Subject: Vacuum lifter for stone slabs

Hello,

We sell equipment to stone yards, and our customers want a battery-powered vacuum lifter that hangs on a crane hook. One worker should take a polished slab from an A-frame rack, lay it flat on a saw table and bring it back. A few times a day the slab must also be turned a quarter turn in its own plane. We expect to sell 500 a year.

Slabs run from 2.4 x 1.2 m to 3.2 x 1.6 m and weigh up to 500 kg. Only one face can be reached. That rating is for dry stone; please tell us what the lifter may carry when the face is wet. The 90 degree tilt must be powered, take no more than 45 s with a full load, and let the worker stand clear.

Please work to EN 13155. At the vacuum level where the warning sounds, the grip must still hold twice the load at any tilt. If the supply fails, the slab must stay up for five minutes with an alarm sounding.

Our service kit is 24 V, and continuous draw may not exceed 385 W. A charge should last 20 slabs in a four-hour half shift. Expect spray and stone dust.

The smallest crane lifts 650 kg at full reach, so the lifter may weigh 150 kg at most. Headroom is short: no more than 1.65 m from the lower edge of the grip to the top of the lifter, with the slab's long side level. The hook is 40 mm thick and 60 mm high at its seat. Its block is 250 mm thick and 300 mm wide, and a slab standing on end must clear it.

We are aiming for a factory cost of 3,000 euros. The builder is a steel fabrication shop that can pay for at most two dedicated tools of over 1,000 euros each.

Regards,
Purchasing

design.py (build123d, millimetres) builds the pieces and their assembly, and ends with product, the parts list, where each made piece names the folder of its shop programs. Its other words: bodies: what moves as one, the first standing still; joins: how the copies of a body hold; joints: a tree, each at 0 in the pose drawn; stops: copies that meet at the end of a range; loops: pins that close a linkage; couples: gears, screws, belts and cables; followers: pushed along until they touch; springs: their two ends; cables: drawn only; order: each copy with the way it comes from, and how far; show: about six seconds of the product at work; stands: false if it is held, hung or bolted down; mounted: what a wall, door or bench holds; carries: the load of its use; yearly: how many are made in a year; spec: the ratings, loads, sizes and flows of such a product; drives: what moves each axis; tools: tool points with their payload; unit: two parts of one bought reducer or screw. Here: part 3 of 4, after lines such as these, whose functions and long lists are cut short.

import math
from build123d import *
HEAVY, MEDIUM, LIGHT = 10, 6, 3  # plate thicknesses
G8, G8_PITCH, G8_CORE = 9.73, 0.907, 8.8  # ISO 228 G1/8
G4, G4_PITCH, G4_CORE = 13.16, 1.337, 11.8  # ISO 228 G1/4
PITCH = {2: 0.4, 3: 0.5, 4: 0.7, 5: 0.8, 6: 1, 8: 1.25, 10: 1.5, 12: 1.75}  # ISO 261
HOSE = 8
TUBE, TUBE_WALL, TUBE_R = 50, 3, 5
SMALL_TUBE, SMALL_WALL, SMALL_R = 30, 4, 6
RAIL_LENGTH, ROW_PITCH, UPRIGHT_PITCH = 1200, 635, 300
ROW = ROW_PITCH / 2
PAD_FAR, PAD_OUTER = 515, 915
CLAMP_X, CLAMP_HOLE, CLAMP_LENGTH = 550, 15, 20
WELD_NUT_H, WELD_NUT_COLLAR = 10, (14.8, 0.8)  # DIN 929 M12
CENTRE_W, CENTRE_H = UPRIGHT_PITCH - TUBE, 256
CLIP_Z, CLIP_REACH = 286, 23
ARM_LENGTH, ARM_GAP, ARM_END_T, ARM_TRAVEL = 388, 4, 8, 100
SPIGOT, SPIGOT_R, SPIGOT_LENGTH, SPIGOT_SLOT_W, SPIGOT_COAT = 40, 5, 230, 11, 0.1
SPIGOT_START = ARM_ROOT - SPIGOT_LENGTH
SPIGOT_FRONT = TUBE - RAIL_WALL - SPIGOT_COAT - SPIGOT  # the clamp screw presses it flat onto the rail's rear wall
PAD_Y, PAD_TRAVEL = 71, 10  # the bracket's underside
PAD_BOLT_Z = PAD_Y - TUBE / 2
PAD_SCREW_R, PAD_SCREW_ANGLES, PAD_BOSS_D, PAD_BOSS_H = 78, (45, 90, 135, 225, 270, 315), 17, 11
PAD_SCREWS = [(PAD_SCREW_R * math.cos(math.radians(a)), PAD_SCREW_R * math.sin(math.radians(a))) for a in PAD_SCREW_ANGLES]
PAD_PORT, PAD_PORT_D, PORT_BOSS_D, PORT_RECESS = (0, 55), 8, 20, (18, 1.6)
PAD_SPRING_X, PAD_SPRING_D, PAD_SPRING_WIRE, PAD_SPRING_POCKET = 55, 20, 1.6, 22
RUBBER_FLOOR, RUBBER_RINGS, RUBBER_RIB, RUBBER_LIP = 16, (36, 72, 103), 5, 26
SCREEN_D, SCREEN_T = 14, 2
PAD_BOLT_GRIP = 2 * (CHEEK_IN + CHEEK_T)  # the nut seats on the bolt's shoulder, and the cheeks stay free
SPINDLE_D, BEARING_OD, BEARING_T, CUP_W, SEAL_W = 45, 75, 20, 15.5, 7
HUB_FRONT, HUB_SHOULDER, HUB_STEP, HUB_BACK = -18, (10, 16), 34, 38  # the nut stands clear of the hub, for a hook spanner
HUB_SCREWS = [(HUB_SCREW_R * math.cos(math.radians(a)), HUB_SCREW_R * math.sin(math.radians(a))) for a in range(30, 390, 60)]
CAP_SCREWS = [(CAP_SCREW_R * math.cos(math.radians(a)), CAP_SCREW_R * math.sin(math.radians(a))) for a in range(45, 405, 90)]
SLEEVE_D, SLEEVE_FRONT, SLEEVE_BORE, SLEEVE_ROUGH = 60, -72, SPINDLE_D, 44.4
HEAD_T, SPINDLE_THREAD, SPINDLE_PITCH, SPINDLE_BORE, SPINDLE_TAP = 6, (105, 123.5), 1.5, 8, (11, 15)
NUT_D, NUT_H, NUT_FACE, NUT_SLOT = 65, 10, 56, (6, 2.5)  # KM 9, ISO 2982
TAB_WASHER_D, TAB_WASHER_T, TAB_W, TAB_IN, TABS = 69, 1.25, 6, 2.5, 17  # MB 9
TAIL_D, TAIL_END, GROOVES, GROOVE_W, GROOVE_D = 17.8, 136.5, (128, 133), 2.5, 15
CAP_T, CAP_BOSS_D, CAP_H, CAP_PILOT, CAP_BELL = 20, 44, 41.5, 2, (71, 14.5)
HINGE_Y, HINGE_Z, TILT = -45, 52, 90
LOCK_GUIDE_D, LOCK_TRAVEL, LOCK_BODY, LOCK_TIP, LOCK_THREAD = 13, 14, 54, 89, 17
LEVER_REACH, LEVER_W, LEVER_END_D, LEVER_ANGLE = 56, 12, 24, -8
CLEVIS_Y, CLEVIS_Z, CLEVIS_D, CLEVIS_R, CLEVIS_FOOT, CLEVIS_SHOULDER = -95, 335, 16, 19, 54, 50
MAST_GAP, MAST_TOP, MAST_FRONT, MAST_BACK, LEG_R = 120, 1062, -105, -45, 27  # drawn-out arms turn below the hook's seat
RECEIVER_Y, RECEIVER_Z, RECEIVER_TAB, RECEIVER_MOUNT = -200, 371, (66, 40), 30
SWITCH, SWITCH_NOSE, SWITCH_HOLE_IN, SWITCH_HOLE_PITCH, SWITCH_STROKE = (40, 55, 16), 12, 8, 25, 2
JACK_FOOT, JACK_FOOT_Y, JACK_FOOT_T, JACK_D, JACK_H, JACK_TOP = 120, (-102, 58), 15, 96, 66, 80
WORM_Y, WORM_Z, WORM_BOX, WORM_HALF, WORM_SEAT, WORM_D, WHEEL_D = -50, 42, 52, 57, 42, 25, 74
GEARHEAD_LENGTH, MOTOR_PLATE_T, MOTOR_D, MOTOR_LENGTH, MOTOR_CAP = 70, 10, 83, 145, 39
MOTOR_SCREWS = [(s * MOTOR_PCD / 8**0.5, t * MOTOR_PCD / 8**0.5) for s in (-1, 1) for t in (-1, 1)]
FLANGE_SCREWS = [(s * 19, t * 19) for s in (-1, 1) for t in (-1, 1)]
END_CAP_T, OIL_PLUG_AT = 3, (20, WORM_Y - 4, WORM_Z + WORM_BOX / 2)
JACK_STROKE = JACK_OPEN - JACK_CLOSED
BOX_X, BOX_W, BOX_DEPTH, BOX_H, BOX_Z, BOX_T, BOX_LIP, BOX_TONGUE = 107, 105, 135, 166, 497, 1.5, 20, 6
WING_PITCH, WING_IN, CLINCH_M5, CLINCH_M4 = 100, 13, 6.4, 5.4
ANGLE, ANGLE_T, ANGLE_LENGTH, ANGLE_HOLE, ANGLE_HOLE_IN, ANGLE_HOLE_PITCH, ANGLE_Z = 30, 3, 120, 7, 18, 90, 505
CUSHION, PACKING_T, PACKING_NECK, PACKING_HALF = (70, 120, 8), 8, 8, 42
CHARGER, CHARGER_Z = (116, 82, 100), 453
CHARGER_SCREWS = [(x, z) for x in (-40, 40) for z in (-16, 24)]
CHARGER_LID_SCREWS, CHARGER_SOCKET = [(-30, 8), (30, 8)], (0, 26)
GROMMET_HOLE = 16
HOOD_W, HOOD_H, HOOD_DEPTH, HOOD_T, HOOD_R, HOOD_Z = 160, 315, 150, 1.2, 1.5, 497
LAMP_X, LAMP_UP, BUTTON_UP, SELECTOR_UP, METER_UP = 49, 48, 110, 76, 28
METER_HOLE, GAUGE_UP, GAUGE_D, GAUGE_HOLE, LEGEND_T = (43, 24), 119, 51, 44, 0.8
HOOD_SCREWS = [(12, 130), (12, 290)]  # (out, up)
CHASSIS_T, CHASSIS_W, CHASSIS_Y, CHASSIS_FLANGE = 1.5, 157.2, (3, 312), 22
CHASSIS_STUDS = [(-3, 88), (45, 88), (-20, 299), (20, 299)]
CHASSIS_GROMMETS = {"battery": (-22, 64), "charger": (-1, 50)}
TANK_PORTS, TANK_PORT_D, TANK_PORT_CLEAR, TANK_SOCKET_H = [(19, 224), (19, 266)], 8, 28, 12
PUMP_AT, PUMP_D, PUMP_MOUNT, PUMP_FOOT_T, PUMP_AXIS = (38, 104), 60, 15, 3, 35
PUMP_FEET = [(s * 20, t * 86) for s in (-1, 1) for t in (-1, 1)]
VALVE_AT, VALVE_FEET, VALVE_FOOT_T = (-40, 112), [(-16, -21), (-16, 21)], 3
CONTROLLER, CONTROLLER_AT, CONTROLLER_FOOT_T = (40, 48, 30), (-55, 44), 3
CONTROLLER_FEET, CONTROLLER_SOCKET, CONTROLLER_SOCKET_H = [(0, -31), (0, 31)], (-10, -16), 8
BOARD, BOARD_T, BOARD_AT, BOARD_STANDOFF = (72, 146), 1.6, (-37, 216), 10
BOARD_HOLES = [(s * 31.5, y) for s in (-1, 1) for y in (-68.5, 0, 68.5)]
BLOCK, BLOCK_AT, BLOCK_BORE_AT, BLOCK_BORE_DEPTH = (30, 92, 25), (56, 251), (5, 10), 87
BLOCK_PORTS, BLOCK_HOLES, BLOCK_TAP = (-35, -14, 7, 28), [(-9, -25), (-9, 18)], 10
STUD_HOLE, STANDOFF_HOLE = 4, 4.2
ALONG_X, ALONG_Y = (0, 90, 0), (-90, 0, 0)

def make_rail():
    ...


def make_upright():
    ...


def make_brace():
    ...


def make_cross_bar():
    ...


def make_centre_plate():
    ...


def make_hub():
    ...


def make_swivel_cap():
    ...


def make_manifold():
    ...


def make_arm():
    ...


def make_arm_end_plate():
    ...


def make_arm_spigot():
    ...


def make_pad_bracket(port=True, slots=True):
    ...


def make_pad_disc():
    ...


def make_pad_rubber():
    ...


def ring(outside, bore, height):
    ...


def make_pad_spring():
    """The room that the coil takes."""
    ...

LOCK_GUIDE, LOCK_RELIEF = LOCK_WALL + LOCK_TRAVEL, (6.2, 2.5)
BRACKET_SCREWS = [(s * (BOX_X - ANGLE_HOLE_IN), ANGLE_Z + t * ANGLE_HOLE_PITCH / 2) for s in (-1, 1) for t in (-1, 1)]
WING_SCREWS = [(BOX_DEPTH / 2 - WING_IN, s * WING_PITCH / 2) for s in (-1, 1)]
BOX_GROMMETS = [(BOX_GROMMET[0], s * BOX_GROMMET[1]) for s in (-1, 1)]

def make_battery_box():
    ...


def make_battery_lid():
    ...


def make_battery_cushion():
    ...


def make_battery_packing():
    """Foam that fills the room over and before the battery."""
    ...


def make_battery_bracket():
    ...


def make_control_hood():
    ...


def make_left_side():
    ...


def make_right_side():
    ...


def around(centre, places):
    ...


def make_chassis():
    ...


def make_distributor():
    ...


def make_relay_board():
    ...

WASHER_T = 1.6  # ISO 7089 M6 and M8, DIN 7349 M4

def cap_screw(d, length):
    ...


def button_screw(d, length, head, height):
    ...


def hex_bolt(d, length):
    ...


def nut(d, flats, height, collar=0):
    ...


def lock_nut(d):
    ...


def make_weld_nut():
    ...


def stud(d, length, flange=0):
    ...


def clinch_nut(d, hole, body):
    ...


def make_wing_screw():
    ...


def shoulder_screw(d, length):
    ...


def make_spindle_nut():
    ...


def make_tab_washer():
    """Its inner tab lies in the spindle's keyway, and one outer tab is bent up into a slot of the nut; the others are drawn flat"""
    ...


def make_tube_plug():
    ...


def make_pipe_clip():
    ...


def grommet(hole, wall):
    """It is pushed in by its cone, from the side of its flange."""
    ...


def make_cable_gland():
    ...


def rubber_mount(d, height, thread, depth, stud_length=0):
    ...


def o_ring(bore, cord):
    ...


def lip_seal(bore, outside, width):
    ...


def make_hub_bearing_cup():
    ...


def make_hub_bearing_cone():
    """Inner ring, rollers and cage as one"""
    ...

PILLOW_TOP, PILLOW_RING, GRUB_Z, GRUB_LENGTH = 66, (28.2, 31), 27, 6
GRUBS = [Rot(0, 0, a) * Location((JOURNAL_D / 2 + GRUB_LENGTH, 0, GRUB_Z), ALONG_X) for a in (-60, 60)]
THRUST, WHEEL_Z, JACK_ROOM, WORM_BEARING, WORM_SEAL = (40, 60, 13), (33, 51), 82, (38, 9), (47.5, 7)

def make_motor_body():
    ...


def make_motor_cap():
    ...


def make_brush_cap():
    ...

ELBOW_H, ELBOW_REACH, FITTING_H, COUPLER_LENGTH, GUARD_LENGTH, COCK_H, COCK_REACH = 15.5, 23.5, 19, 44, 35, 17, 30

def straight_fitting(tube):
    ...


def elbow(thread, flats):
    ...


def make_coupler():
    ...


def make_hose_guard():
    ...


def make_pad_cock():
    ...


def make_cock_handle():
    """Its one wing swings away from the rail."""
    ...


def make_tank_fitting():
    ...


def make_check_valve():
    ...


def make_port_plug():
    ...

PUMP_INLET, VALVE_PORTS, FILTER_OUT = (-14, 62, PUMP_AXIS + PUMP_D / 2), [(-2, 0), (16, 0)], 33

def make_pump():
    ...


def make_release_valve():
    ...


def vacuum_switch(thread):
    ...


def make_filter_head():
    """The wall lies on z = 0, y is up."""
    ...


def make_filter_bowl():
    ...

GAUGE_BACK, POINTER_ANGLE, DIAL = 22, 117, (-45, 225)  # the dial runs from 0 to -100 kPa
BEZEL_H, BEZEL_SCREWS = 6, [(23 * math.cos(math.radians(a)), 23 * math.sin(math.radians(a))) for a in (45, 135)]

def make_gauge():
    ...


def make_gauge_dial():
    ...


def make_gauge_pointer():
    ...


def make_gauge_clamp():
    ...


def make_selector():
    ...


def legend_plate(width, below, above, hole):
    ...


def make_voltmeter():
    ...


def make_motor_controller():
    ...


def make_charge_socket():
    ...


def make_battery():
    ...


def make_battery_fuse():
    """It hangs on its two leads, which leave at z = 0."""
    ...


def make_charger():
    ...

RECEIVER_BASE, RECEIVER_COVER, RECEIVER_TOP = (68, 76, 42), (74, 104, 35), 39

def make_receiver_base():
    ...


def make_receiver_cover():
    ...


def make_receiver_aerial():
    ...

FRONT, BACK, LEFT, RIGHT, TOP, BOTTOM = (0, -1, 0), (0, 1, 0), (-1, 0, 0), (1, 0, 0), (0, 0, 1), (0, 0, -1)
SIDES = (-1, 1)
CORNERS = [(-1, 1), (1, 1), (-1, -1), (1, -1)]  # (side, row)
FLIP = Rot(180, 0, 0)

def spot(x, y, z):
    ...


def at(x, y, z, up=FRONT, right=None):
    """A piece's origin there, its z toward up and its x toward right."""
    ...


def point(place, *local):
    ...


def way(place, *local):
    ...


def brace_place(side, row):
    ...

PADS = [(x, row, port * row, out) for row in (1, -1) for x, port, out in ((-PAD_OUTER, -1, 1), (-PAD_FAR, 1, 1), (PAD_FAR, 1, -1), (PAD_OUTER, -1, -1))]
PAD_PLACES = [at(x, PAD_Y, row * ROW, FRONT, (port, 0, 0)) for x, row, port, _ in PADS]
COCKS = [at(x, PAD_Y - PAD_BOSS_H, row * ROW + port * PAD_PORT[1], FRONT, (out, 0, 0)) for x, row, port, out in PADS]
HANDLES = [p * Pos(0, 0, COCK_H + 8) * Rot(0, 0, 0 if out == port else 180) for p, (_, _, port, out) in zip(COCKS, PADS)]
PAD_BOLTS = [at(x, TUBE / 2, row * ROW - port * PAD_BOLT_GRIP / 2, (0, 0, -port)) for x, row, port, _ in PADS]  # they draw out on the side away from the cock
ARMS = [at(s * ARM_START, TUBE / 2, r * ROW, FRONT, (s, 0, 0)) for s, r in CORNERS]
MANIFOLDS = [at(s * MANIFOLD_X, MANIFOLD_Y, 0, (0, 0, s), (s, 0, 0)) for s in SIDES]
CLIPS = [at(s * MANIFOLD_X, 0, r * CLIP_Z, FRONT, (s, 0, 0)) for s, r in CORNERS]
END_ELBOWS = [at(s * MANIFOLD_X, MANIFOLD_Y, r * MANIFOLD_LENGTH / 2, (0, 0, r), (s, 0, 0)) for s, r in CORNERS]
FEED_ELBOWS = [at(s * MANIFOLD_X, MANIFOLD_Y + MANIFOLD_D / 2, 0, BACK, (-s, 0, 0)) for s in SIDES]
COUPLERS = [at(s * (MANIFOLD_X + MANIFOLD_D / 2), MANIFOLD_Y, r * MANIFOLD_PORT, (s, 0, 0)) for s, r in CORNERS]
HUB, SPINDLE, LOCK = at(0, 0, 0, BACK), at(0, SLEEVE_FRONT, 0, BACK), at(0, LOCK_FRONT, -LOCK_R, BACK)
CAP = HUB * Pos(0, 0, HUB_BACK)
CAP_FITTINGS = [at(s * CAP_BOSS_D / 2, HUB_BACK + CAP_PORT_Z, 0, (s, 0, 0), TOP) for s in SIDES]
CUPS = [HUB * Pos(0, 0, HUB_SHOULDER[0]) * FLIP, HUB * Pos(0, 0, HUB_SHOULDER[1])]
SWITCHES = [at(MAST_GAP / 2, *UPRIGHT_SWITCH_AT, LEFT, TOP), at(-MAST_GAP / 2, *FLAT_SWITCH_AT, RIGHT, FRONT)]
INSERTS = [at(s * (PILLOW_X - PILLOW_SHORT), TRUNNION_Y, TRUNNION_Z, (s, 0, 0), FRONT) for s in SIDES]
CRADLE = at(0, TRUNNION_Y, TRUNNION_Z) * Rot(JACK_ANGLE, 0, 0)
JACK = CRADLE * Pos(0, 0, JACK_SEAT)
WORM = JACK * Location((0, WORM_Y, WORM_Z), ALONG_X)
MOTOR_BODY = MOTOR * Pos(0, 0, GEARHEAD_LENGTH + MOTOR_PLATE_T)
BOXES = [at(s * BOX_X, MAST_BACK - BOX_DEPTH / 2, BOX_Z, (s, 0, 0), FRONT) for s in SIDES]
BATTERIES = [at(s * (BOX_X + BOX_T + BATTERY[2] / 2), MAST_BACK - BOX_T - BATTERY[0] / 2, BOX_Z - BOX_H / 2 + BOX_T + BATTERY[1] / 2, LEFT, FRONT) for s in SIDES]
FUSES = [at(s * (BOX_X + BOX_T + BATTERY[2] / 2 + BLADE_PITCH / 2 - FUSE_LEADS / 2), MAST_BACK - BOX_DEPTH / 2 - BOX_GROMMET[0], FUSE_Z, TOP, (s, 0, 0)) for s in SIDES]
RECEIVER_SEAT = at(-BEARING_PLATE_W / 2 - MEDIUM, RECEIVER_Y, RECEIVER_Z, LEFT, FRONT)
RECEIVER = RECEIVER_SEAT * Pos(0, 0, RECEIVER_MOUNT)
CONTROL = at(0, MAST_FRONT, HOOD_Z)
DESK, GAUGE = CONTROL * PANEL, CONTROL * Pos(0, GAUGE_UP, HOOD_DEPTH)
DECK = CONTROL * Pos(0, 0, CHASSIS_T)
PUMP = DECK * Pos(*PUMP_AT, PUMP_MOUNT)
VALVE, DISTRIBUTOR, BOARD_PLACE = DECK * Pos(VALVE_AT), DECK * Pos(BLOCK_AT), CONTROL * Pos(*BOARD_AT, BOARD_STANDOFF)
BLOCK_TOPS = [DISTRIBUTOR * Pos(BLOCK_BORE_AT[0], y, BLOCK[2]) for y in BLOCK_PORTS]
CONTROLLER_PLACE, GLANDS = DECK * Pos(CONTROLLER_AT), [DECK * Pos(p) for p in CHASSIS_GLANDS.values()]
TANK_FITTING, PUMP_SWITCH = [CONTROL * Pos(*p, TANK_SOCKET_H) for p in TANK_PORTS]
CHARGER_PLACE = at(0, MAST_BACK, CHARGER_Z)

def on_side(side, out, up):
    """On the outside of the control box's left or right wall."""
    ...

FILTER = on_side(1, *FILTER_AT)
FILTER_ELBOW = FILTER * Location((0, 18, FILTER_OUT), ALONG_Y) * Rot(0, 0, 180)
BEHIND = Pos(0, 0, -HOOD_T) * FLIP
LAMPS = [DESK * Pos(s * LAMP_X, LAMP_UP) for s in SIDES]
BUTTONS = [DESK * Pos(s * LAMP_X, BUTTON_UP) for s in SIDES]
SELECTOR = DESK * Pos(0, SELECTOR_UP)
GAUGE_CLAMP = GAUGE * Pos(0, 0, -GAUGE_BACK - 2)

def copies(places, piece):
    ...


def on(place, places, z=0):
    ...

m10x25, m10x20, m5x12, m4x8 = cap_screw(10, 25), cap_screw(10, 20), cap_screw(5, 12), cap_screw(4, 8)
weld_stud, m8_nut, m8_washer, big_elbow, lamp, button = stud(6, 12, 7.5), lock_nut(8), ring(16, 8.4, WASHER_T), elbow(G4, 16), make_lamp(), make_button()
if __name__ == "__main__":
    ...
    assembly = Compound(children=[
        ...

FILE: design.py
        MOTOR_BODY * make_motor_body(),  # Motor body-1
        MOTOR_BODY * Pos(0, 0, MOTOR_LENGTH) * make_motor_cap(),  # Motor cap-1
        *copies([MOTOR_BODY * Location((0, s * (MOTOR_D / 2 - 4), MOTOR_LENGTH + 15), (-s * 90, 0, 0)) for s in SIDES], make_brush_cap()),  # Brush cap
        *copies(on(MOTOR_BODY, MOTOR_SCREWS), cap_screw(6, 90)),  # Motor screw

        *copies([at(0, TUBE / 2, r * ROW) for r in (1, -1)], make_rail()),  # Rail
        *copies([at(s * UPRIGHT_PITCH / 2, TUBE / 2, 0, FRONT, TOP) for s in SIDES], make_upright()),  # Upright
        *copies([brace_place(s, r) for s, r in CORNERS], make_brace()),  # Brace
        *copies([at(0, SMALL_TUBE / 2, r * (CENTRE_H + SMALL_TUBE) / 2) for r in (1, -1)], make_cross_bar()),  # Cross bar
        at(0, HEAVY, 0) * make_centre_plate(),  # Centre plate-1
        *copies([at(s * CLAMP_X, 0, r * ROW) for s, r in CORNERS], make_weld_nut()),  # Weld nut
        *copies([p * Pos(CLIP_REACH, 0) for p in CLIPS], weld_stud),  # Clip stud
        HUB * make_hub(),  # Hub-1
        *copies([HUB * Pos(x, y) * FLIP for x, y in HUB_SCREWS], cap_screw(8, 20)),  # Hub screw with thread lock
        *copies(CUPS, make_hub_bearing_cup()),  # Hub bearing cup
        *copies(CUPS, make_hub_bearing_cone()),  # Hub bearing cone
        HUB * Pos(0, 0, HUB_FRONT + 0.8) * lip_seal(SLEEVE_D - 0.8, BEARING_OD + 0.2, SEAL_W),  # Hub seal-1
        CUPS[1] * Pos(0, 0, BEARING_T) * make_tab_washer(),  # Tab washer-1
        CUPS[1] * Pos(0, 0, BEARING_T + TAB_WASHER_T) * make_spindle_nut(),  # Spindle nut-1
        *copies([SPINDLE * Pos(0, 0, z) for z in GROOVES], o_ring(GROOVE_D, 2)),  # Swivel O-ring
        CAP * make_swivel_cap(),  # Swivel cap-1
        *copies(on(CAP, CAP_SCREWS, CAP_T), cap_screw(5, 30)),  # Cap screw
        *copies(CAP_FITTINGS, straight_fitting(HOSE)),  # Swivel fitting
        *copies(MANIFOLDS, make_manifold()),  # Manifold
        *copies(CLIPS, make_pipe_clip()),  # Pipe clip
        *copies([p * Pos(CLIP_REACH, 0, 2) for p in CLIPS], lock_nut(6)),  # Clip nut
        *copies(END_ELBOWS, big_elbow),  # End elbow
        *copies(FEED_ELBOWS, elbow(G8, 13)),  # Feed elbow
        *copies(COUPLERS, make_coupler()),  # Hose coupler
        *copies([p * Pos(0, 0, COUPLER_LENGTH) for p in COUPLERS], make_hose_guard()),  # Hose guard

        *copies(ARMS, make_arm()),  # Arm
        *copies([p * Location((-ARM_END_T, 0, 0), ALONG_X) for p in ARMS], make_arm_end_plate()),  # Arm end plate
        *copies([at(s * SPIGOT_START, SPIGOT_FRONT + SPIGOT / 2, r * ROW, FRONT, (s, 0, 0)) for s, r in CORNERS], make_arm_spigot()),  # Arm spigot
        *copies([p * Location((ARM_LENGTH, 0, 0), ALONG_X) for p in ARMS], make_tube_plug()),  # Tube plug
        *copies([at(s * CLAMP_X, SPIGOT_FRONT - CLAMP_LENGTH, r * ROW) for s, r in CORNERS], hex_bolt(12, CLAMP_LENGTH)),  # Arm clamp screw

        *copies(PAD_PLACES, make_pad_bracket()),  # Pad bracket
        *copies(PAD_PLACES, make_pad_disc()),  # Pad disc
        *copies(PAD_PLACES, make_pad_rubber()),  # Suction cup
        *copies([q for p in PAD_PLACES for q in on(p, PAD_SCREWS, PAD_BOSS_H)], cap_screw(8, 20)),  # Pad screw
        *copies([p * Pos(*PAD_PORT, PORT_RECESS[1] / 2) for p in PAD_PLACES], o_ring(14, 2)),  # Pad O-ring
        *copies([p * Pos(*PAD_PORT, -RUBBER_FLOOR) for p in PAD_PLACES], ring(SCREEN_D, 2, SCREEN_T)),  # Pad screen
        *copies(COCKS, make_pad_cock()),  # Pad cock
        *copies(HANDLES, make_cock_handle()),  # Cock handle
        *copies([p * Pos(s * PAD_SPRING_X, 0) for p in PAD_PLACES for s in SIDES], make_pad_spring()),  # Pad spring
        *copies(PAD_BOLTS, shoulder_screw(10, PAD_BOLT_GRIP)),  # Pad bolt
        *copies([p * Pos(0, 0, -PAD_BOLT_GRIP) * FLIP for p in PAD_BOLTS], m8_washer),  # Pad washer
        *copies([p * Pos(0, 0, -PAD_BOLT_GRIP - WASHER_T) * FLIP for p in PAD_BOLTS], m8_nut),  # Pad nut

        *copies(BOXES, make_battery_box()),  # Battery box
        *copies([at(s * BOX_X, MAST_BACK, ANGLE_Z, (0, 0, s), (-s, 0, 0)) for s in SIDES], make_battery_bracket()),  # Battery bracket
        *copies([at(x, MAST_BACK - ANGLE_T, z) for x, z in BRACKET_SCREWS], cap_screw(6, 10)),  # Bracket screw
        *copies([q * FLIP for p in BOXES for q in on(p, WING_SCREWS, BOX_W - BOX_T)], clinch_nut(5, CLINCH_M5, 8.7)),  # Lid nut
        *copies([q * FLIP for p in BOXES for q in on(p, BOX_GROMMETS)] + on(DECK, CHASSIS_GROMMETS.values()), grommet(GROMMET_HOLE, BOX_T)),  # Grommet
        *copies([at(x, MAST_BACK - BOX_DEPTH / 2, BOX_Z, LEFT, FRONT) for x in (-BOX_X - BOX_T, BOX_X + BOX_T + PACKING_T)], make_battery_packing()),  # Battery packing
        *copies(BATTERIES, make_battery()),  # Battery
        *copies(FUSES, make_battery_fuse()),  # Battery fuse
        *copies([p * Pos(0, 0, BOX_W) for p in BOXES], make_battery_lid()),  # Battery lid
        *copies([p * Pos(-18, 0, BOX_W - CUSHION[2]) for p in BOXES], make_battery_cushion()),  # Battery cushion
        *copies([q for p in BOXES for q in on(p, WING_SCREWS, BOX_W + BOX_T)], make_wing_screw()),  # Wing screw
        CHARGER_PLACE * make_charger(),  # Charger-1
        CHARGER_PLACE * Pos(*CHARGER_SOCKET, CHARGER[2]) * make_charge_socket(),  # Charging socket-1
        *copies([at(x, MAST_BACK + MEDIUM, CHARGER_Z + z, BACK) for x, z in CHARGER_SCREWS], m5x12),  # Charger screw
        *copies(on(CHARGER_PLACE, CHARGER_LID_SCREWS, CHARGER[2]), button_screw(4, 6, 7.6, 2.2)),  # Charger lid screw
        RECEIVER_SEAT * rubber_mount(40, RECEIVER_MOUNT, 8, 9, 10),  # Receiver mount-1
        RECEIVER_SEAT * Pos(0, 0, -MEDIUM) * FLIP * m8_washer,  # Receiver washer-1
        RECEIVER_SEAT * Pos(0, 0, -MEDIUM - WASHER_T) * FLIP * cap_screw(8, 16),  # Receiver screw-1
        RECEIVER * make_receiver_base(),  # Receiver base-1
        RECEIVER * Pos(0, 0, RECEIVER_BASE[2]) * make_receiver_cover(),  # Receiver cover-1
        RECEIVER * Pos(0, -9, RECEIVER_BASE[2] + RECEIVER_COVER[2]) * make_receiver_aerial(),  # Receiver aerial-1

        CONTROL * make_chassis(),  # Chassis-1
        *copies(on(DECK, CHASSIS_STUDS), ring(12, 6.4, WASHER_T)),  # Chassis washer
        *copies(on(DECK, CHASSIS_STUDS, WASHER_T), lock_nut(6)),  # Chassis nut
        *copies([CONTROL * Location((s * (CHASSIS_W / 2 - CHASSIS_T), up, out), (0, -s * 90, 0)) for s in SIDES for out, up in HOOD_SCREWS], clinch_nut(4, CLINCH_M4, 7.9)),  # Hood nut
        *copies(on(CONTROL, around(PUMP_AT, PUMP_FEET)), stud(4, 6)),  # Pump stud
        *copies(on(DECK, around(PUMP_AT, PUMP_FEET)), rubber_mount(15, PUMP_MOUNT, 4, 6)),  # Pump mount
        PUMP * make_pump(),  # Vacuum pump-1
        *copies(on(PUMP, PUMP_FEET, PUMP_FOOT_T), m4x8),  # Pump screw
        PUMP * Pos(PUMP_INLET) * make_check_valve(),  # Check valve-1
        TANK_FITTING * make_tank_fitting(),  # Tank fitting-1
        PUMP_SWITCH * vacuum_switch(G4),  # Pump switch-1
        *copies(on(CONTROL, around(VALVE_AT, VALVE_FEET) + around(CONTROLLER_AT, CONTROLLER_FEET)), stud(4, 12)),  # Valve stud
        VALVE * make_release_valve(),  # Release valve-1
        CONTROLLER_PLACE * make_motor_controller(),  # Motor controller-1
        *copies(on(CONTROL, around(BLOCK_AT, BLOCK_HOLES)), stud(4, 35)),  # Distributor stud
        DISTRIBUTOR * make_distributor(),  # Distributor-1
        *copies(on(VALVE, VALVE_FEET, VALVE_FOOT_T) + on(CONTROLLER_PLACE, CONTROLLER_FEET, CONTROLLER_FOOT_T) + on(DISTRIBUTOR, BLOCK_HOLES, BLOCK[2]), lock_nut(4)),  # Stud nut
        DISTRIBUTOR * Location((BLOCK_BORE_AT[0], BLOCK[1] / 2, BLOCK_BORE_AT[1]), ALONG_Y) * make_port_plug(),  # Port plug-1
        *copies(BLOCK_TOPS[:2], straight_fitting(6)),  # Distributor fitting
        BLOCK_TOPS[2] * straight_fitting(4),  # Gauge fitting-1
        BLOCK_TOPS[3] * vacuum_switch(G8),  # Vacuum switch-1
        *copies(on(CONTROL, around(BOARD_AT, BOARD_HOLES)), ring(STANDOFF_HOLE, 3, BOARD_STANDOFF)),  # Board standoff
        BOARD_PLACE * make_relay_board(),  # Relay board-1
        *copies(on(BOARD_PLACE, BOARD_HOLES, BOARD_T), button_screw(3, 6, 5.6, 2.4)),  # Board screw
        CONTROL * make_control_hood(),  # Control hood-1
        at(-HOOD_W / 2 + HOOD_T, MAST_FRONT, HOOD_Z, LEFT, FRONT) * make_left_side(),  # Left side-1
        at(HOOD_W / 2, MAST_FRONT, HOOD_Z, LEFT, FRONT) * make_right_side(),  # Right side-1
        *copies([on_side(s, *p) for s in SIDES for p in HOOD_SCREWS], button_screw(4, 6, 7.6, 2.2)),  # Hood screw
        GAUGE * make_gauge(),  # Gauge-1
        *copies(on(GAUGE, BEZEL_SCREWS, BEZEL_H), button_screw(2, 4, 3.5, 1.3)),  # Bezel screw
        GAUGE * Pos(0, 0, 1) * make_gauge_dial(),  # Gauge dial-1
        GAUGE * Pos(0, 0, 2) * Rot(0, 0, POINTER_ANGLE) * make_gauge_pointer(),  # Gauge pointer-1
        GAUGE_CLAMP * make_gauge_clamp(),  # Gauge clamp-1
        LAMPS[0] * lamp,  # Green lamp-1
        LAMPS[1] * lamp,  # Red lamp-1
        *copies(BUTTONS, legend_plate(38, 38, 12, 12.2)),  # Button plate
        BUTTONS[0] * Pos(0, 0, LEGEND_T) * button,  # Pump button-1
        BUTTONS[1] * Pos(0, 0, LEGEND_T) * button,  # Release button-1
        SELECTOR * legend_plate(42, 32, 36, 22.3),  # Selector plate-1
        SELECTOR * Pos(0, 0, LEGEND_T) * make_selector(),  # Selector-1
        DESK * Pos(0, METER_UP) * make_voltmeter(),  # Voltmeter-1
        FILTER * make_filter_head(),  # Filter head-1
        FILTER * Location((0, -14, FILTER_OUT), ALONG_Y) * make_filter_bowl(),  # Filter bowl-1
        FILTER * BEHIND * ring(50, 17, LIGHT),  # Filter washer-1

        FILTER_ELBOW * big_elbow,  # Filter elbow-1
        *copies(GLANDS, make_cable_gland()),  # Cable gland
        *copies([p * BEHIND for p in (*LAMPS, SELECTOR)], nut(22, 27, 5)),  # Lamp nut
        *copies([p * BEHIND for p in BUTTONS] + [GAUGE_CLAMP * FLIP], nut(12, 15, 3)),  # Button nut
        *copies([FILTER * Pos(0, 0, -LIGHT) * BEHIND] + [p * Pos(0, 0, -CHASSIS_T) * FLIP for p in GLANDS], nut(16, 20, 4)),  # Gland nut
    ])


# ---- The product ----

def each(name, count, first=1):
    return [f"{name}-{k}" for k in range(first, first + count)]


def one(*names):
    return [f"{name}-1" for name in names]


def made(name, material, finish, **more):
    return {name: {"folder": name.lower().replace(" ", "_"), "material": material, "finish": finish, **more}}


def bought(name, material, finish, grams, *threads, **more):
    return {"bought": name, "material": material, "finish": finish, "grams": grams, **({"threads": list(threads)} if threads else {}), **more}


def male(d, start, end, pitch=None, x=0, y=0):
    return {"male": True, "d": d, "pitch": pitch or PITCH[d], "from": [x, y, start], "to": [x, y, end]}


def female(*sizes, **more):
    return {**male(*sizes, **more), "male": False}


def port(d, pitch, start, end):
    return {"male": False, "d": d, "pitch": pitch, "from": list(start), "to": list(end)}


def put(names, toward=None, travel=None):
    names = [names] if isinstance(names, str) else names
    return {"put": names, "from": list(toward), "travel": travel} if toward else {"put": names}


def pair(name, travel, first=1, count=1):
    """The left copies from the left, the right ones from the right."""
    return [put(each(name, count, first), LEFT, travel), put(each(name, count, first + count), RIGHT, travel)]


def group(name, *steps):
    return {"group": name, "steps": list(steps)}


ORANGE, BLACK, GREEN = "#f39a2b paint", "black paint", "#44503f paint"
S235, S355, STAINLESS, ALUMINIUM = "mild steel S235", "structural steel S355", "stainless steel 304", "aluminium 6061-T6"
JACK_UNIT = "worm gear screw jack 10 kN: gearbox 6:1, self-locking lead screw Tr30 x 6, stroke 390"
MOTOR_UNIT = "permanent-magnet DC gear motor 24 V 250 W 3000 rpm, frame 90, gearhead 5:1, 3.2 N m, suppressed"
PILLOW_UNIT = "pillow block P204 with ball bearing insert UC204 for a 20 shaft, nipple on top"
BEARING_UNIT = "taper roller bearing 32009, 45 x 75 x 20"
SWITCH_UNIT = "limit switch with plunger, 1 NC, 3 A 30 V DC, IP67"
RECEIVER_UNIT = "radio remote control receiver 24 V DC 2 W, relay outputs up, down and main"
GAUGE_UNIT = "panel vacuum gauge 50, -1 to 0 bar, for 4 mm tube"
FILTER_UNIT = "vacuum filter 40 micron with water trap bowl, inlet G1/4, outlet through a bulkhead M16 x 1.5"
CHARGER_UNIT = "lead-acid charger 24 V 2 A, cased, with a keyed socket for its 36 V DC input"
PTFE_BUSH = ("mild steel strip with sintered bronze and PTFE lining", "tin-plated steel")
COCK_UNIT = "angle ball cock R1/8, swivelling, 8 mm tube"
COUPLER_UNIT = "quick coupler R1/8 with plug and guard for 8 mm coiled hose"
BIG_ELBOW = bought("push-in swivel elbow R1/4, 8 mm tube, all metal", "brass", "nickel", 32, male(G4, 0, -7, G4_PITCH))
WELD_STUD = bought("weld stud M6 x 12, ISO 13918", S235, "zinc steel", 3, male(6, 2, 12))

PIECES = {
    **{k: v for name in ("Stop bar", "Tank", "Tank end", "Battery bar", "Receiver tab", "Eye block", "Eye end plate", "Bearing plate", "Clevis lug", "Striker", "Cradle plate",
                         "Centre plate", "Battery bracket") for k, v in made(name, S235, ORANGE).items()},
    **{k: v for name in ("Mast plate", "Lifting eye", "Carrier", "Spindle sleeve", "Hinge boss", "Lock sleeve", "Cradle cheek", "Trunnion", "Rail", "Arm", "Arm spigot", "Upright", "Brace",
                         "Cross bar", "Arm end plate") for k, v in made(name, S355, ORANGE).items()},
    **made("Battery box", "steel DC01", ORANGE), **made("Battery lid", "steel DC01", ORANGE), **made("Chassis", "galvanised steel DX51D", "zinc steel"),
    **{k: v for name in ("Control hood", "Left side", "Right side") for k, v in made(name, STAINLESS, "stainless steel").items()},
    **made("Spindle", "alloy steel 42CrMo4", ORANGE, threads=[male(SPINDLE_D, *SPINDLE_THREAD, SPINDLE_PITCH)]), **made("Hinge pin", "alloy steel 42CrMo4", "blackened steel"), **made("Lock pin", "alloy steel 42CrMo4", "blackened steel", threads=[male(8, -LOCK_RELIEF[1], -LOCK_THREAD)]),
    **made("Hub", "steel C45", "zinc steel"), **made("Lock lever", S355, BLACK, threads=[female(6, 0, MEDIUM, x=LEVER_REACH)]), **made("Rest lug", S235, ORANGE, threads=[female(8, 0, HEAVY)]),
    **made("Swivel cap", ALUMINIUM, "aluminium"), **made("Manifold", "aluminium 6063-T6", "aluminium"), **made("Distributor", ALUMINIUM, "aluminium"), **made("Motor flange", ALUMINIUM, BLACK),
    **made("Pad bracket", "aluminium A380", "#625e5d paint"), **made("Pad disc", ALUMINIUM, "aluminium"), **made("Suction cup", "silicone", "#918a87 plastic"),
    **made("Pad spring", STAINLESS, "stainless steel"), **made("Lock spring", STAINLESS, "stainless steel"),
    **made("Stop pad", "rubber NBR", "black rubber"), **made("Battery cushion", "foam", "black rubber"), **made("Battery packing", "foam", "black rubber"), **made("Relay board", "FR4", "green plastic"),
    **{name: {"bought": size} for size, names in {
        "ISO4762 M8x20": ["Hub screw with thread lock"], "ISO4762 M8x16": ["Receiver screw"], "ISO4762 M5x30": ["Cap screw"],
        "ISO4762 M6x10": ["Bracket screw"], "ISO4762 M5x20": ["Flange screw"], "ISO4762 M5x12": ["Charger screw"], "ISO4762 M4x20": ["Switch screw"], "ISO4762 M4x8": ["Pump screw"],
        "ISO7380 M4x10": ["Hose clip screw"], "ISO7380 M4x6": ["Hood screw", "Charger lid screw"], "ISO7045 M3x6": ["Board screw"], "ISO4026 M6x16": ["Knob stud"], "ISO4026 M6x6": ["Ring set screw"],
        "ISO7040 M12": ["Clevis nut"], "ISO7040 M8": ["Pad nut", "Lever nut"], "ISO7040 M6": ["Clip nut", "Chassis nut"], "ISO10511 M4": ["Stud nut"], "ISO4032 M8": ["Rest nut"],
        "ISO7089 M8": ["Pad washer", "Receiver washer"], "ISO7089 M6": ["Chassis washer"],
        "CLINCH M5": ["Lid nut"], "CLINCH M4": ["Hood nut"], "STUD M4x6": ["Pump stud"], "STUD M4x12": ["Valve stud"], "STUD M4x35": ["Distributor stud"],
        "STANDOFF M3x10": ["Board standoff"], "ORING 15x2": ["Swivel O-ring"], "ORING 14x2": ["Pad O-ring"], "GLAND M16": ["Cable gland"]}.items() for name in names},
    **{name: {"bought": size, "finish": "blackened steel"} for name, size in {
        "Pillow screw": "ISO4762 M10x30", "Motor screw": "ISO4762 M6x90", "Eye screw": "ISO4762 M10x25", "Jack foot screw": "ISO4762 M10x25",
        "Hinge screw with thread lock": "ISO4762 M10x20", "Arm clamp screw": "ISO4017 M12x20"}.items()},
    "Pad screw": {"bought": "ISO4762 M8x20", "finish": "zinc steel"},
    "Rest bolt": {"bought": "ISO4762 M8x30", "finish": "zinc steel"},
    "Tank stud": WELD_STUD, "Clip stud": WELD_STUD,
    "Centre elbow": BIG_ELBOW, "End elbow": BIG_ELBOW, "Filter elbow": BIG_ELBOW,
    "Tank socket": bought("weld socket G1/4 x 12", S235, ORANGE, 17, female(G4, TANK_SOCKET_H, 0, G4_PITCH)),
    "Weld nut": bought("hexagon weld nut M12, DIN 929", S235, ORANGE, 14, female(12, -WELD_NUT_COLLAR[1], WELD_NUT_H)),
    "Hinge washer": bought("large washer ISO 7093 M10 x 30", S235, "zinc steel", 12),
    "Hinge bush": bought("flanged composite bush 25 x 28 x 21.5", "phosphor bronze", "bronze", 24),
    "Eye bush": bought("wrapped bush 16 x 18 x 25", "phosphor bronze", "bronze", 11),
    "Nose bush": bought("wrapped composite bush 16 x 18 x 20, PTFE-lined", *PTFE_BUSH, 8),
    "Stem bush": bought("wrapped composite bush 10 x 12 x 10, PTFE-lined", *PTFE_BUSH, 2.6),
    "Clevis screw": bought("shoulder screw ISO 7379 16 x 50, M12", "alloy steel 42CrMo4", "blackened steel", 130, male(12, -CLEVIS_SHOULDER, -CLEVIS_SHOULDER - 18)),
    "Pad bolt": bought("shoulder screw ISO 7379 10 x 65, M8", "alloy steel 42CrMo4", "blackened steel", 54, male(8, -PAD_BOLT_GRIP, -PAD_BOLT_GRIP - 13)),
    "Spindle dowel": bought("hardened dowel pin 4 m6 x 12, ISO 8734", "bearing steel 100Cr6", "ground steel", 1.2),
    "Pillow washer": bought("heavy washer DIN 7349 M10, 25 x 4", S235, "zinc steel", 13),
    "Switch washer": bought("heavy washer DIN 7349 M4, 12 x 1.6", S235, "zinc steel", 1.2),
    "Filter washer": bought("large washer ISO 7093 M16, 50 x 3", S235, "zinc steel", 41),
    "Hose clip": bought("nylon P-clip 8 mm, 10 wide, M4, black", "PA6", "black plastic", 0.75),
    "Mast grommet": bought("push-in cone grommet, hole 18, bore 14, for a 10 mm wall", "rubber EPDM", "black rubber", 2.5),
    "Battery fuse": bought("in-line blade fuse holder with cap, fuse 40 A 32 V DC", "PA6", "black plastic", 18),
    "Ball knob": bought("ball knob DIN 319, 25, M6", "bakelite", "black plastic", 11, female(6, 0, 12)),
    "Spindle nut": bought("bearing lock nut KM 9, M45 x 1.5", "steel C45", "bright steel", 120, female(SPINDLE_D, 0, NUT_H, SPINDLE_PITCH)),
    "Tab washer": bought("tab washer MB 9, for a 45 shaft", "steel DC01", "bright steel", 15),
    "Hub bearing cup": bought(BEARING_UNIT, "bearing steel 100Cr6", "ground steel", 110),
    "Hub bearing cone": bought(BEARING_UNIT, "bearing steel 100Cr6", "ground steel", 220),
    "Hub seal": bought("shaft seal 60 x 75 x 7", "rubber NBR", "black rubber", 18),
    "Pillow block": bought(PILLOW_UNIT, "cast iron", "#2c2c30 paint", 585, female(6, PILLOW_TOP, PILLOW_TOP - 7)),
    "Pillow ring": bought(PILLOW_UNIT, "bearing steel 100Cr6", "bright steel", 72, *[port(6, PITCH[6], point(grub, 0, 0, -2), point(grub, 0, 0, -GRUB_LENGTH)) for grub in GRUBS]),
    "Grease nipple": bought("short cone grease nipple M6", "brass", "brass", 3, male(6, 0, -5)),
    "Jack housing": bought(JACK_UNIT, "cast iron", GREEN, 3900, female(JACK_ROOM, JACK_H, JACK_H - 9, 1.5), port(G8, G8_PITCH, OIL_PLUG_AT, (*OIL_PLUG_AT[:2], OIL_PLUG_AT[2] - 8)),
                           *[port(5, PITCH[5], (s * WORM_HALF, WORM_Y + y, WORM_Z + z), (s * (WORM_HALF - 12), WORM_Y + y, WORM_Z + z)) for s in (-1, 1) for y, z in FLANGE_SCREWS]),
    "Jack cover": bought(JACK_UNIT, "cast iron", GREEN, 550, male(JACK_ROOM, JACK_H, JACK_H - 8, 1.5)),
    "Jack end cap": bought(JACK_UNIT, "cast iron", GREEN, 45),
    "Jack cap screw": bought(JACK_UNIT, "bolt steel 23MnB4", "blackened steel", 3.5, male(5, 0, -12)),
    "Jack oil plug": bought(JACK_UNIT, "brass", "brass", 6, male(G8, 0, -7, G8_PITCH)),
    "Jack worm wheel": bought(JACK_UNIT, "phosphor bronze", "bronze", 780),
    "Jack thrust bearing": bought(JACK_UNIT, "bearing steel 100Cr6", "ground steel", 120),
    "Jack worm": bought(JACK_UNIT, "case-hardening steel 16MnCr5", "bright steel", 540),
    "Jack worm bearing": bought(JACK_UNIT, "bearing steel 100Cr6", "ground steel", 42),
    "Jack seal": bought(JACK_UNIT, "rubber NBR", "black rubber", 8),
    "Jack lead screw": bought(JACK_UNIT, "steel C45", "bright steel", 3300),
    "Motor gearhead": bought(MOTOR_UNIT, "aluminium A380", "#252427 paint", 1400),
    "Motor shaft": bought(MOTOR_UNIT, "steel C45", "bright steel", 80),
    "Motor end shield": bought(MOTOR_UNIT, "aluminium A380", "aluminium", 190),
    "Motor body": bought(MOTOR_UNIT, S235, "#303036 paint", 2900),
    "Motor cap": bought(MOTOR_UNIT, "aluminium A380", "aluminium", 260),
    "Brush cap": bought(MOTOR_UNIT, "bakelite", "black plastic", 2),
    "Limit switch": bought(SWITCH_UNIT, "zinc", BLACK, 110, *[female(4, 0, SWITCH[2], x=s * SWITCH_HOLE_PITCH / 2, y=-SWITCH_HOLE_IN) for s in SIDES]),
    "Limit plunger": bought(SWITCH_UNIT, STAINLESS, "stainless steel", 5),
    "Swivel fitting": bought("push-in fitting R1/8, 8 mm tube, straight", "brass", "nickel", 14, male(G8, 0, -6, G8_PITCH)),
    "Distributor fitting": bought("push-in fitting R1/8, 6 mm tube, straight", "brass", "nickel", 12, male(G8, 0, -6, G8_PITCH)),
    "Gauge fitting": bought("push-in fitting R1/8, 4 mm tube, straight", "brass", "nickel", 11, male(G8, 0, -6, G8_PITCH)),
    "Feed elbow": bought("push-in swivel elbow R1/8, 8 mm tube, all metal", "brass", "nickel", 26, male(G8, 0, -4.5, G8_PITCH)),
    "Hose coupler": bought(COUPLER_UNIT, "brass", "brass", 48, male(G8, 0, -4.5, G8_PITCH)),
    "Hose guard": bought(COUPLER_UNIT, "PA6", "black plastic", 3),
    "Pad cock": bought(COCK_UNIT, "brass", "nickel", 38, male(G8, 0, -8, G8_PITCH)),
    "Cock handle": bought(COCK_UNIT, "PA6", "#8e2228 plastic", 2),
    "Pad screen": bought("sintered inlet screen 14 x 2", "sintered bronze", "bronze", 2),
    "Pipe clip": bought("P-clip 20 mm, band 12 wide, rubber-lined steel, M6", S235, "#4a4743 paint", 12),
    "Tube plug": bought("ribbed tube plug 50 x 50, for wall 3", "LDPE", "black plastic", 15),
    "Wing screw": bought("wing screw M5 x 10, DIN 316, zinc steel", S235, "zinc steel", 7, male(5, 0, -10)),
    "Grommet": bought("push-in cone grommet, hole 16, bore 12, for 1.5 mm sheet", "rubber EPDM", "black rubber", 1.2),
    "Battery": bought("sealed lead-acid battery 12 V 12 Ah", "ABS", "black plastic", 3600),
    "Charger": bought(CHARGER_UNIT, "aluminium A380", "#1c1e1c paint", 700,
                      *[female(5, 0, 9, x=x, y=y) for x, y in CHARGER_SCREWS], *[female(4, CHARGER[2], CHARGER[2] - 8, x=x, y=y) for x, y in CHARGER_LID_SCREWS]),
    "Receiver mount": bought("rubber buffer B 40 x 30, M8, stud 10 long", "rubber NR", "black rubber", 85, female(8, 0, 9), male(8, RECEIVER_MOUNT, RECEIVER_MOUNT + 10)),
    "Receiver base": bought(RECEIVER_UNIT, "PA6-GF30", "black plastic", 260, female(8, 0, 12)),
    "Receiver cover": bought(RECEIVER_UNIT, "PA6-GF30", "#e5452f plastic", 130),
    "Receiver aerial": bought(RECEIVER_UNIT, "PA6", "black plastic", 8),
    "Pump mount": bought("rubber buffer C 15 x 15, M4", "rubber NR", "black rubber", 7, female(4, 0, 6), female(4, PUMP_MOUNT, PUMP_MOUNT - 6)),
    "Vacuum pump": bought("oil-free rotary vane vacuum pump 24 V 60 W, 30 l/min, -85 kPa", "aluminium A380", "dark grey paint", 1400, female(G8, PUMP_INLET[2], PUMP_INLET[2] - 9, G8_PITCH, *PUMP_INLET[:2])),
    "Check valve": bought("angle check valve R1/8, 6 mm tube", "brass", "nickel", 30, male(G8, 0, -6, G8_PITCH)),
    "Tank fitting": bought("push-in Y fitting R1/4, two 6 mm tubes", "brass", "nickel", 30, male(G4, 0, -7, G4_PITCH)),
    "Release valve": bought("direct-acting vacuum solenoid valve 3/2, bistable (magnetically latched, two windings), with vent filter, 24 V DC 5 W, 6 mm tube", "aluminium A380", "dark grey paint", 190),
    "Port plug": bought("screw plug G1/8 with seal", "brass", "nickel", 6, male(G8, 0, -7, G8_PITCH)),
    "Vacuum switch": bought("vacuum switch G1/8, changeover, 2 A 30 V DC, trips at -75 kPa, drops back at -72 kPa", "brass", "brass", 60, male(G8, 0, -7, G8_PITCH)),
    "Pump switch": bought("vacuum switch G1/4, 1 NC, 2 A 30 V DC, opens at -80 kPa, closes at -77 kPa", "brass", "brass", 65, male(G4, 0, -7, G4_PITCH)),
    "Gauge": bought(GAUGE_UNIT, S235, BLACK, 70, male(12, -GAUGE_BACK, -36, 1), *[female(2, BEZEL_H, BEZEL_H - 4.5, x=x, y=y) for x, y in BEZEL_SCREWS]),
    "Bezel screw": bought(GAUGE_UNIT, STAINLESS, "stainless steel", 0.15, male(2, 0, -4)),
    "Gauge dial": bought(GAUGE_UNIT, ALUMINIUM, "white paint", 3),
    "Gauge pointer": bought(GAUGE_UNIT, ALUMINIUM, BLACK, 0.3),
    "Gauge clamp": bought("U clamp for panel gauge 50", S235, "zinc steel", 20),
    "Green lamp": bought("signal lamp 22 mm, LED, 24 V DC 0.5 W, green", "PC", "#35e0a8 plastic", 18, male(22, 0, -16, 1.5)),
    "Red lamp": bought("signal lamp 22 mm, LED, 24 V DC 0.5 W, red", "PC", "#b02038 plastic", 18, male(22, 0, -16, 1.5)),
    "Pump button": bought("push button 12 mm, momentary, 1 NO, 2 A 30 V DC, green", "PA6", "#2aa588 plastic", 6, male(12, 0, -14, 1)),
    "Release button": bought("push button 12 mm, momentary, 1 NO, 2 A 30 V DC, red", "PA6", "#d8344c plastic", 6, male(12, 0, -14, 1)),
    "Selector": bought("selector switch 22 mm, 3 positions, left maintained, right spring return, 2 NO, 3 A 30 V DC", "PA6", "#5c5e5e plastic", 45, male(22, 0, -16, 1.5)),
    "Button plate": bought("legend plate for a 12 mm button", "PC", "white plastic", 2),
    "Selector plate": bought("legend plate for a 22 mm switch", "PC", "white plastic", 2),
    "Voltmeter": bought("snap-in panel voltmeter 0 to 30 V, 0.3 W", "ABS", "black plastic", 16),
    "Motor controller": bought("reversing DC motor controller 24 V 15 A, cased, soft start and stop, current limit 22 A, trips after 2 s at the limit", "aluminium A380", "dark grey paint", 130),
    "Charging socket": bought(CHARGER_UNIT, "zinc", "nickel", 12),
    "Filter head": bought(FILTER_UNIT, "aluminium A380", "#5a5554 paint", 120, male(16, 0, -13, 1.5), port(G4, G4_PITCH, (0, 18, FILTER_OUT), (0, 8, FILTER_OUT))),
    "Filter bowl": bought(FILTER_UNIT, "PC", "#9b9894 plastic", 45),
    "Lamp nut": bought("panel nut M22 x 1.5", "PA6", "black plastic", 2, female(22, 0, 5, 1.5)),
    "Button nut": bought("panel nut M12 x 1", "brass", "nickel", 2, female(12, 0, 3, 1)),
    "Gland nut": bought("panel nut M16 x 1.5", "brass", "nickel", 5, female(16, 0, 4, 1.5)),
}

ARM_OF_PAD = {1: 1, 4: 2, 5: 3, 8: 4}
PAD_HOSTS = [f"arm {ARM_OF_PAD[k]}" if k in ARM_OF_PAD else "frame" for k in range(1, len(PADS) + 1)]
JACK_CASE = one("Jack housing", "Jack cover", "Jack end cap", "Jack oil plug") + each("Jack cap screw", 4) + each("Jack thrust bearing", 2) + each("Jack worm bearing", 2) + each("Jack seal", 2)
MOTOR_CASE = one("Motor gearhead", "Motor end shield", "Motor body", "Motor cap") + each("Brush cap", 2)

BODIES = {
    "mast": each("Mast plate", 2),
    "carrier": one("Carrier", "Spindle sleeve", "Hinge boss", "Lock sleeve", "Rest lug", "Rest bolt", "Rest nut", "Lock spring", "Nose bush", "Stem bush")
    + one("Spindle", "Spindle dowel", "Centre elbow", "Spindle nut", "Tab washer", "Clevis screw", "Clevis nut")
    + [c for name in ("Clevis lug", "Striker", "Hinge bush", "Hub bearing cone", "Swivel O-ring") for c in each(name, 2)],
    "lock": one("Lock pin", "Lock lever", "Lever nut", "Knob stud", "Ball knob"),
    "cradle": one("Cradle plate", "Motor flange") + JACK_CASE + MOTOR_CASE + [c for name in ("Cradle cheek", "Trunnion", "Pillow ring") for c in each(name, 2)]
    + [c for name in ("Jack foot screw", "Flange screw", "Motor screw", "Ring set screw") for c in each(name, 4)],
    "screw": one("Jack lead screw", "Eye bush"),
    "worm wheel": one("Jack worm wheel"),
    "worm": one("Jack worm", "Motor shaft"),
    "frame": one("Centre plate", "Hub", "Hub seal", "Swivel cap") + each("Hub screw with thread lock", 6)
    + [c for name in ("Rail", "Upright", "Cross bar", "Hub bearing cup", "Swivel fitting", "Manifold", "Feed elbow") for c in each(name, 2)]
    + [c for name in ("Brace", "Weld nut", "Clip stud", "Cap screw", "Pipe clip", "Clip nut", "End elbow", "Hose coupler", "Hose guard", "Arm clamp screw") for c in each(name, 4)],
    **{f"arm {k}": [f"Arm-{k}", f"Arm end plate-{k}", f"Arm spigot-{k}", f"Tube plug-{k}"] for k in range(1, 5)},
    **{f"pad {k}": [f"{name}-{k}" for name in ("Pad bracket", "Pad disc", "Suction cup", "Pad O-ring", "Pad screen", "Pad cock")] + each("Pad screw", 6, 6 * k - 5)
       for k in range(1, len(PADS) + 1)},
    **{f"cock {k}": [f"Cock handle-{k}"] for k in range(1, len(PADS) + 1)},
    "pointer": ["Gauge pointer-1"],
    "upright plunger": ["Limit plunger-1"],
    "flat plunger": ["Limit plunger-2"],
}
for number, host in enumerate(PAD_HOSTS, 1):
    BODIES[host] += [f"Pad {name}-{number}" for name in ("bolt", "washer", "nut")] + each("Pad spring", 2, 2 * number - 1)

# Welds are MAG fillets with a leg of 4, all round the spigots and the weld nuts too; the leg is 3 on the braces, and 2 round the carrier's sleeves and on the battery boxes.
# Each arm is butt-welded all round to its end plate and ground flush. The tank's welds are airtight, the control box's are TIG, and the studs are welded by discharge.
WELDS = [
    *[(f"Mast plate-{k}", other) for k in (1, 2) for other in one("Tank", "Stop bar", "Bearing plate", "Battery bar")],
    *[("Tank-1", other) for other in each("Tank end", 2) + each("Tank stud", 4) + each("Tank socket", 2)],
    ("Receiver tab-1", "Bearing plate-1"), *[("Eye block-1", other) for other in one("Lifting eye") + each("Eye end plate", 2)],
    *[("Carrier-1", other) for other in one("Spindle sleeve", "Hinge boss", "Lock sleeve", "Rest lug") + each("Clevis lug", 2) + each("Striker", 2)],
    *[(f"Cradle cheek-{k}", other) for k in (1, 2) for other in ("Cradle plate-1", f"Trunnion-{k}")],
    *[(f"Upright-{k}", other) for k in (1, 2) for other in each("Rail", 2) + each("Cross bar", 2) + ["Centre plate-1", f"Brace-{k}", f"Brace-{k + 2}"]],
    *[("Centre plate-1", other) for other in each("Cross bar", 2)],
    *[seam for k in range(1, 5) for seam in ((f"Brace-{k}", f"Rail-{(k + 1) // 2}"), (f"Weld nut-{k}", f"Rail-{(k + 1) // 2}"), (f"Clip stud-{k}", f"Brace-{k}"))],
    *[(f"Arm end plate-{k}", f"{name}-{k}") for k in range(1, 5) for name in ("Arm", "Arm spigot")],
    *[(f"Battery bracket-{k}", f"Battery box-{k}") for k in (1, 2)],
    ("Left side-1", "Control hood-1"), ("Right side-1", "Control hood-1"),
]
PRESSED = [
    *[(c, "Hinge boss-1") for c in each("Hinge bush", 2)], ("Eye bush-1", "Jack lead screw-1"), ("Spindle dowel-1", "Spindle-1"),
    *[(c, "Lock sleeve-1") for c in one("Nose bush", "Stem bush")],
    *[(c, "Hub-1") for c in each("Hub bearing cup", 2) + one("Hub seal")],
    *[(f"Tube plug-{k}", f"Arm-{k}") for k in range(1, 5)], *[(f"Pad screen-{k}", f"Suction cup-{k}") for k in range(1, len(PADS) + 1)],
    # These are self-clinching: the sheet flows into their groove
    *[(f"Lid nut-{k}", f"Battery box-{(k + 1) // 2}") for k in range(1, 5)],
    *[(c, "Chassis-1") for c in each("Hood nut", 4) + each("Pump stud", 4) + each("Valve stud", 4) + each("Distributor stud", 2) + each("Board standoff", 6)],
]
JOINS = [
    *[[a, b, "weld"] for a, b in WELDS], *[[a, b, "press"] for a, b in PRESSED],
    *[[f"Suction cup-{k}", f"Pad disc-{k}", "overmould"] for k in range(1, len(PADS) + 1)],
    *[[f"Pipe clip-{k}", f"Manifold-{2 - k % 2}", "clamp"] for k in range(1, 5)],
    *[[f"Battery {foam}-{k}", f"Battery {sheet}-{k}", "glue"] for foam, sheet in (("cushion", "lid"), ("packing", "box")) for k in (1, 2)],
    ["Stop pad-1", "Stop bar-1", "glue"], ["Voltmeter-1", "Control hood-1", "snap"],
]

JACK_AXIS, DESK_NORMAL = way(CRADLE, 0, 0, 1), way(DESK, 0, 0, 1)
JACK_BACK, DESK_BACK = way(CRADLE, 0, 0, -1), way(DESK, 0, 0, -1)
JOINTS = [
    {"name": "tilt", "type": "hinge", "on": "mast", "moves": "carrier", "at": spot(0, HINGE_Y, HINGE_Z), "axis": LEFT, "range": [0, TILT]},
    {"name": "trunnion", "type": "hinge", "on": "mast", "moves": "cradle", "at": point(CRADLE, 0, 0, 0), "axis": LEFT},
    {"name": "stroke", "type": "slide", "on": "cradle", "moves": "screw", "at": point(JACK, 0, 0, WORM_Z), "axis": JACK_BACK, "range": [0, JACK_STROKE]},
    {"name": "worm wheel", "type": "hinge", "on": "cradle", "moves": "worm wheel", "at": point(JACK, 0, 0, WORM_Z), "axis": JACK_AXIS},
    {"name": "worm", "type": "hinge", "on": "cradle", "moves": "worm", "at": point(WORM, 0, 0, 0), "axis": RIGHT},
    # The pin also turns, so that its lever's notch can be laid over the rest bolt's head to keep it out
    {"name": "lock", "type": "slide", "on": "carrier", "moves": "lock", "at": point(LOCK, 0, 0, LOCK_BODY), "axis": FRONT, "range": [0, LOCK_TRAVEL]},
    {"name": "rotation", "type": "hinge", "on": "carrier", "moves": "frame", "at": spot(0, sum(HUB_SHOULDER) / 2, 0), "axis": BACK, "after": {"lock": LOCK_TRAVEL}, "holds_by": ["Lock pin-1", "Centre plate-1"]},
    *[{"name": f"arm {k}", "type": "slide", "on": "frame", "moves": f"arm {k}", "at": spot(s * PAD_FAR, TUBE / 2, r * ROW), "axis": [s, 0, 0], "range": [0, ARM_TRAVEL],
       "holds_by": [f"Arm clamp screw-{k}", f"Arm spigot-{k}"]} for k, (s, r) in enumerate(CORNERS, 1)],
    *[{"name": f"pad {k}", "type": "slide", "on": host, "moves": f"pad {k}", "at": point(p, 0, 0, PAD_BOLT_Z), "axis": FRONT, "range": [0, PAD_TRAVEL]} for k, (host, p) in enumerate(zip(PAD_HOSTS, PAD_PLACES), 1)],
    *[{"name": f"cock {k}", "type": "hinge", "on": f"pad {k}", "moves": f"cock {k}", "at": point(p, 0, 0, COCK_H + 8), "axis": FRONT, "range": [0, 90], "holds_by": [f"Cock handle-{k}", f"Pad cock-{k}"]}
      for k, p in enumerate(COCKS, 1)],
    {"name": "gauge", "type": "hinge", "on": "mast", "moves": "pointer", "at": point(GAUGE, 0, 0, 2), "axis": FRONT, "range": [end - POINTER_ANGLE for end in DIAL], "holds_by": "load"},
    {"name": "upright limit", "type": "slide", "on": "mast", "moves": "upright plunger", "at": point(SWITCHES[0], 0, 0, SWITCH[2] / 2), "axis": BACK, "range": [-1, SWITCH_STROKE]},
    {"name": "flat limit", "type": "slide", "on": "mast", "moves": "flat plunger", "at": point(SWITCHES[1], 0, 0, SWITCH[2] / 2), "axis": BOTTOM, "range": [-SWITCH_STROKE - 1, 0]},
]


def pad_steps(k):
    port_side = PADS[k - 1][2]
    return [
        group(f"pad {k}", put(f"Pad disc-{k}"), {"put": [f"Suction cup-{k}"], "in_place": "poured"}, put(f"Pad screen-{k}", BACK, 30), put(f"Pad O-ring-{k}", FRONT, 20), put(f"Pad bracket-{k}", FRONT, 30),
              put(each("Pad screw", 6, 6 * k - 5), FRONT, 80), put(each("Pad spring", 2, 2 * k - 1), FRONT, 70)),
        put(f"@pad {k}", BACK, 120), {"put": [f"Pad bolt-{k}"], "path": [[0, 0, -82 * port_side], [0, -90, 0]]},
        *[{"put": [f"Pad {name}-{k}"], "path": [[0, 0, 15 * port_side], [0, -90, 0]]} for name in ("washer", "nut")],
        put([f"Pad cock-{k}", f"Cock handle-{k}"], FRONT, 110),
    ]


def arm_steps(k):
    out = (CORNERS[k - 1][0], 0, 0)
    return [group(f"arm {k}", put(f"Arm spigot-{k}"), *[put(f"{name}-{k}", out, 30) for name in ("Arm end plate", "Arm", "Tube plug")]), put(f"@arm {k}", out, 250)]


def battery_steps(k):
    out, inward = (SIDES[k - 1], 0, 0), (-SIDES[k - 1], 0, 0)
    return [
        group(f"battery box {k}", put(f"Battery box-{k}"), put(f"Battery bracket-{k}", inward, 20), put(each("Grommet", 2, 2 * k - 1), inward, 20),
              {"put": each("Lid nut", 2, 2 * k - 1), "path": [[10 * inward[0], 0, 0], [0, 30, 0], [40 * out[0], 0, 0]]},
              {"put": [f"Battery packing-{k}"], "path": [[5 * out[0], 0, 0], [0, 6, 0], [40 * out[0], 0, 0], [0, 0, -2], [0, 2, 0], [90 * out[0], 0, 0]]}),
        put(f"@battery box {k}", FRONT, 200), put(each("Bracket screw", 2, 2 * k - 1), FRONT, 150), put(f"Battery-{k}", out, 120),
        {"put": [f"Battery fuse-{k}"], "path": [[0, 10.5, 0], [60 * out[0], 0, 0]]},
        group(f"lid {k}", put(f"Battery lid-{k}"), put(f"Battery cushion-{k}", inward, 20)),
        {"put": [f"@lid {k}"], "path": [[0, -8, 0], [30 * out[0], 0, 0]]}, put(each("Wing screw", 2, 2 * k - 1), out, 20),
    ]


# Each weldment is bored and finished before anything else goes onto it.
# Thread lock also goes on the screws of eye, limit switches, pillow blocks, jack and motor, and on the knob's stud; on the pads' screws it seals the discs' holes too.
ORDER = [
    group("tank", put("Tank-1"), put("Tank end-1", BOTTOM, 20), put("Tank end-2", TOP, 20), put(each("Tank socket", 2) + each("Tank stud", 4), FRONT, 20)),
    # The eye block is bolted in before the mast is welded, and sets the gap between its plates; its screws are refitted after coating.
    group("eye", put("Eye block-1"), *pair("Eye end plate", 20), put("Lifting eye-1", TOP, 90)),
    put("Mast plate-1"), put("@tank", RIGHT, 30), put("@eye", RIGHT, 30), put("Stop bar-1", RIGHT, 30), put("Mast plate-2", RIGHT, 30), *pair("Eye screw", 40, count=2),
    put("Bearing plate-1", FRONT, 30), put("Receiver tab-1", LEFT, 30), put("Battery bar-1", BACK, 30), *pair("Mast grommet", 20, count=2),
    put("Stop pad-1", BACK, 80), put(each("Hose clip", 2), FRONT, 20), put(each("Hose clip screw", 2), FRONT, 20),
    put(["Limit switch-1", "Limit plunger-1"], FRONT, 90), put(["Limit switch-2", "Limit plunger-2"], FRONT, 90),
    *[put(each(name, 2, first), side, 30) for name in ("Switch washer", "Switch screw") for first, side in ((1, RIGHT), (3, LEFT))],
    group("carrier", put("Carrier-1"), put("Hinge boss-1", LEFT, 120), put(one("Spindle sleeve", "Lock sleeve"), FRONT, 80), put(each("Clevis lug", 2), FRONT, 30),
          put(["Striker-1", "Rest lug-1"], RIGHT, 30), put("Striker-2", LEFT, 30), *pair("Hinge bush", 30),
          group("rest", put("Rest bolt-1"), put("Rest nut-1", BACK, 30)), put("@rest", FRONT, 30),
          put("Stem bush-1", FRONT, 20), put("Nose bush-1", BACK, 30), put("Lock spring-1", BACK, 80), put("Lock pin-1", BACK, 110),
          put("Lock lever-1", FRONT, 30), put(one("Lever nut", "Knob stud"), FRONT, 30), put("Ball knob-1", FRONT, 30),
          put("Spindle-1", FRONT, 150), put(one("Spindle dowel", "Centre elbow"), FRONT, 30)),
    put("@carrier", BACK, 130), put("Hinge pin-1", LEFT, 150), *pair("Hinge washer", 20), *pair("Hinge screw with thread lock", 30),
    group("cradle", put("Cradle plate-1"), put(each("Cradle cheek", 2), JACK_BACK, 30), *pair("Trunnion", 30),
          put(["Pillow block-1", "Pillow ring-1"], LEFT, 50), put(["Pillow block-2", "Pillow ring-2"], RIGHT, 50), put(each("Grease nipple", 2), FRONT, 20),
          *[put(f"Ring set screw-{k}", way(place, 0, 0, 1), 60) for k, place in enumerate([p * grub for p in INSERTS for grub in GRUBS], 1)]),
    put("@cradle", FRONT, 100), put(each("Pillow washer", 4), FRONT, 60), put(each("Pillow screw", 4), FRONT, 80),
    group("jack", put(JACK_CASE + one("Jack worm wheel", "Jack worm", "Jack lead screw")), put("Eye bush-1", LEFT, 40), put("Motor flange-1", RIGHT, 40), put(each("Flange screw", 4), RIGHT, 40)),
    put("@jack", JACK_AXIS, 260), put(each("Jack foot screw", 4), JACK_AXIS, 100), put("Clevis screw-1", LEFT, 130), put("Clevis nut-1", RIGHT, 90),
    put(MOTOR_CASE + ["Motor shaft-1"], RIGHT, 60), put(each("Motor screw", 4), RIGHT, 290),
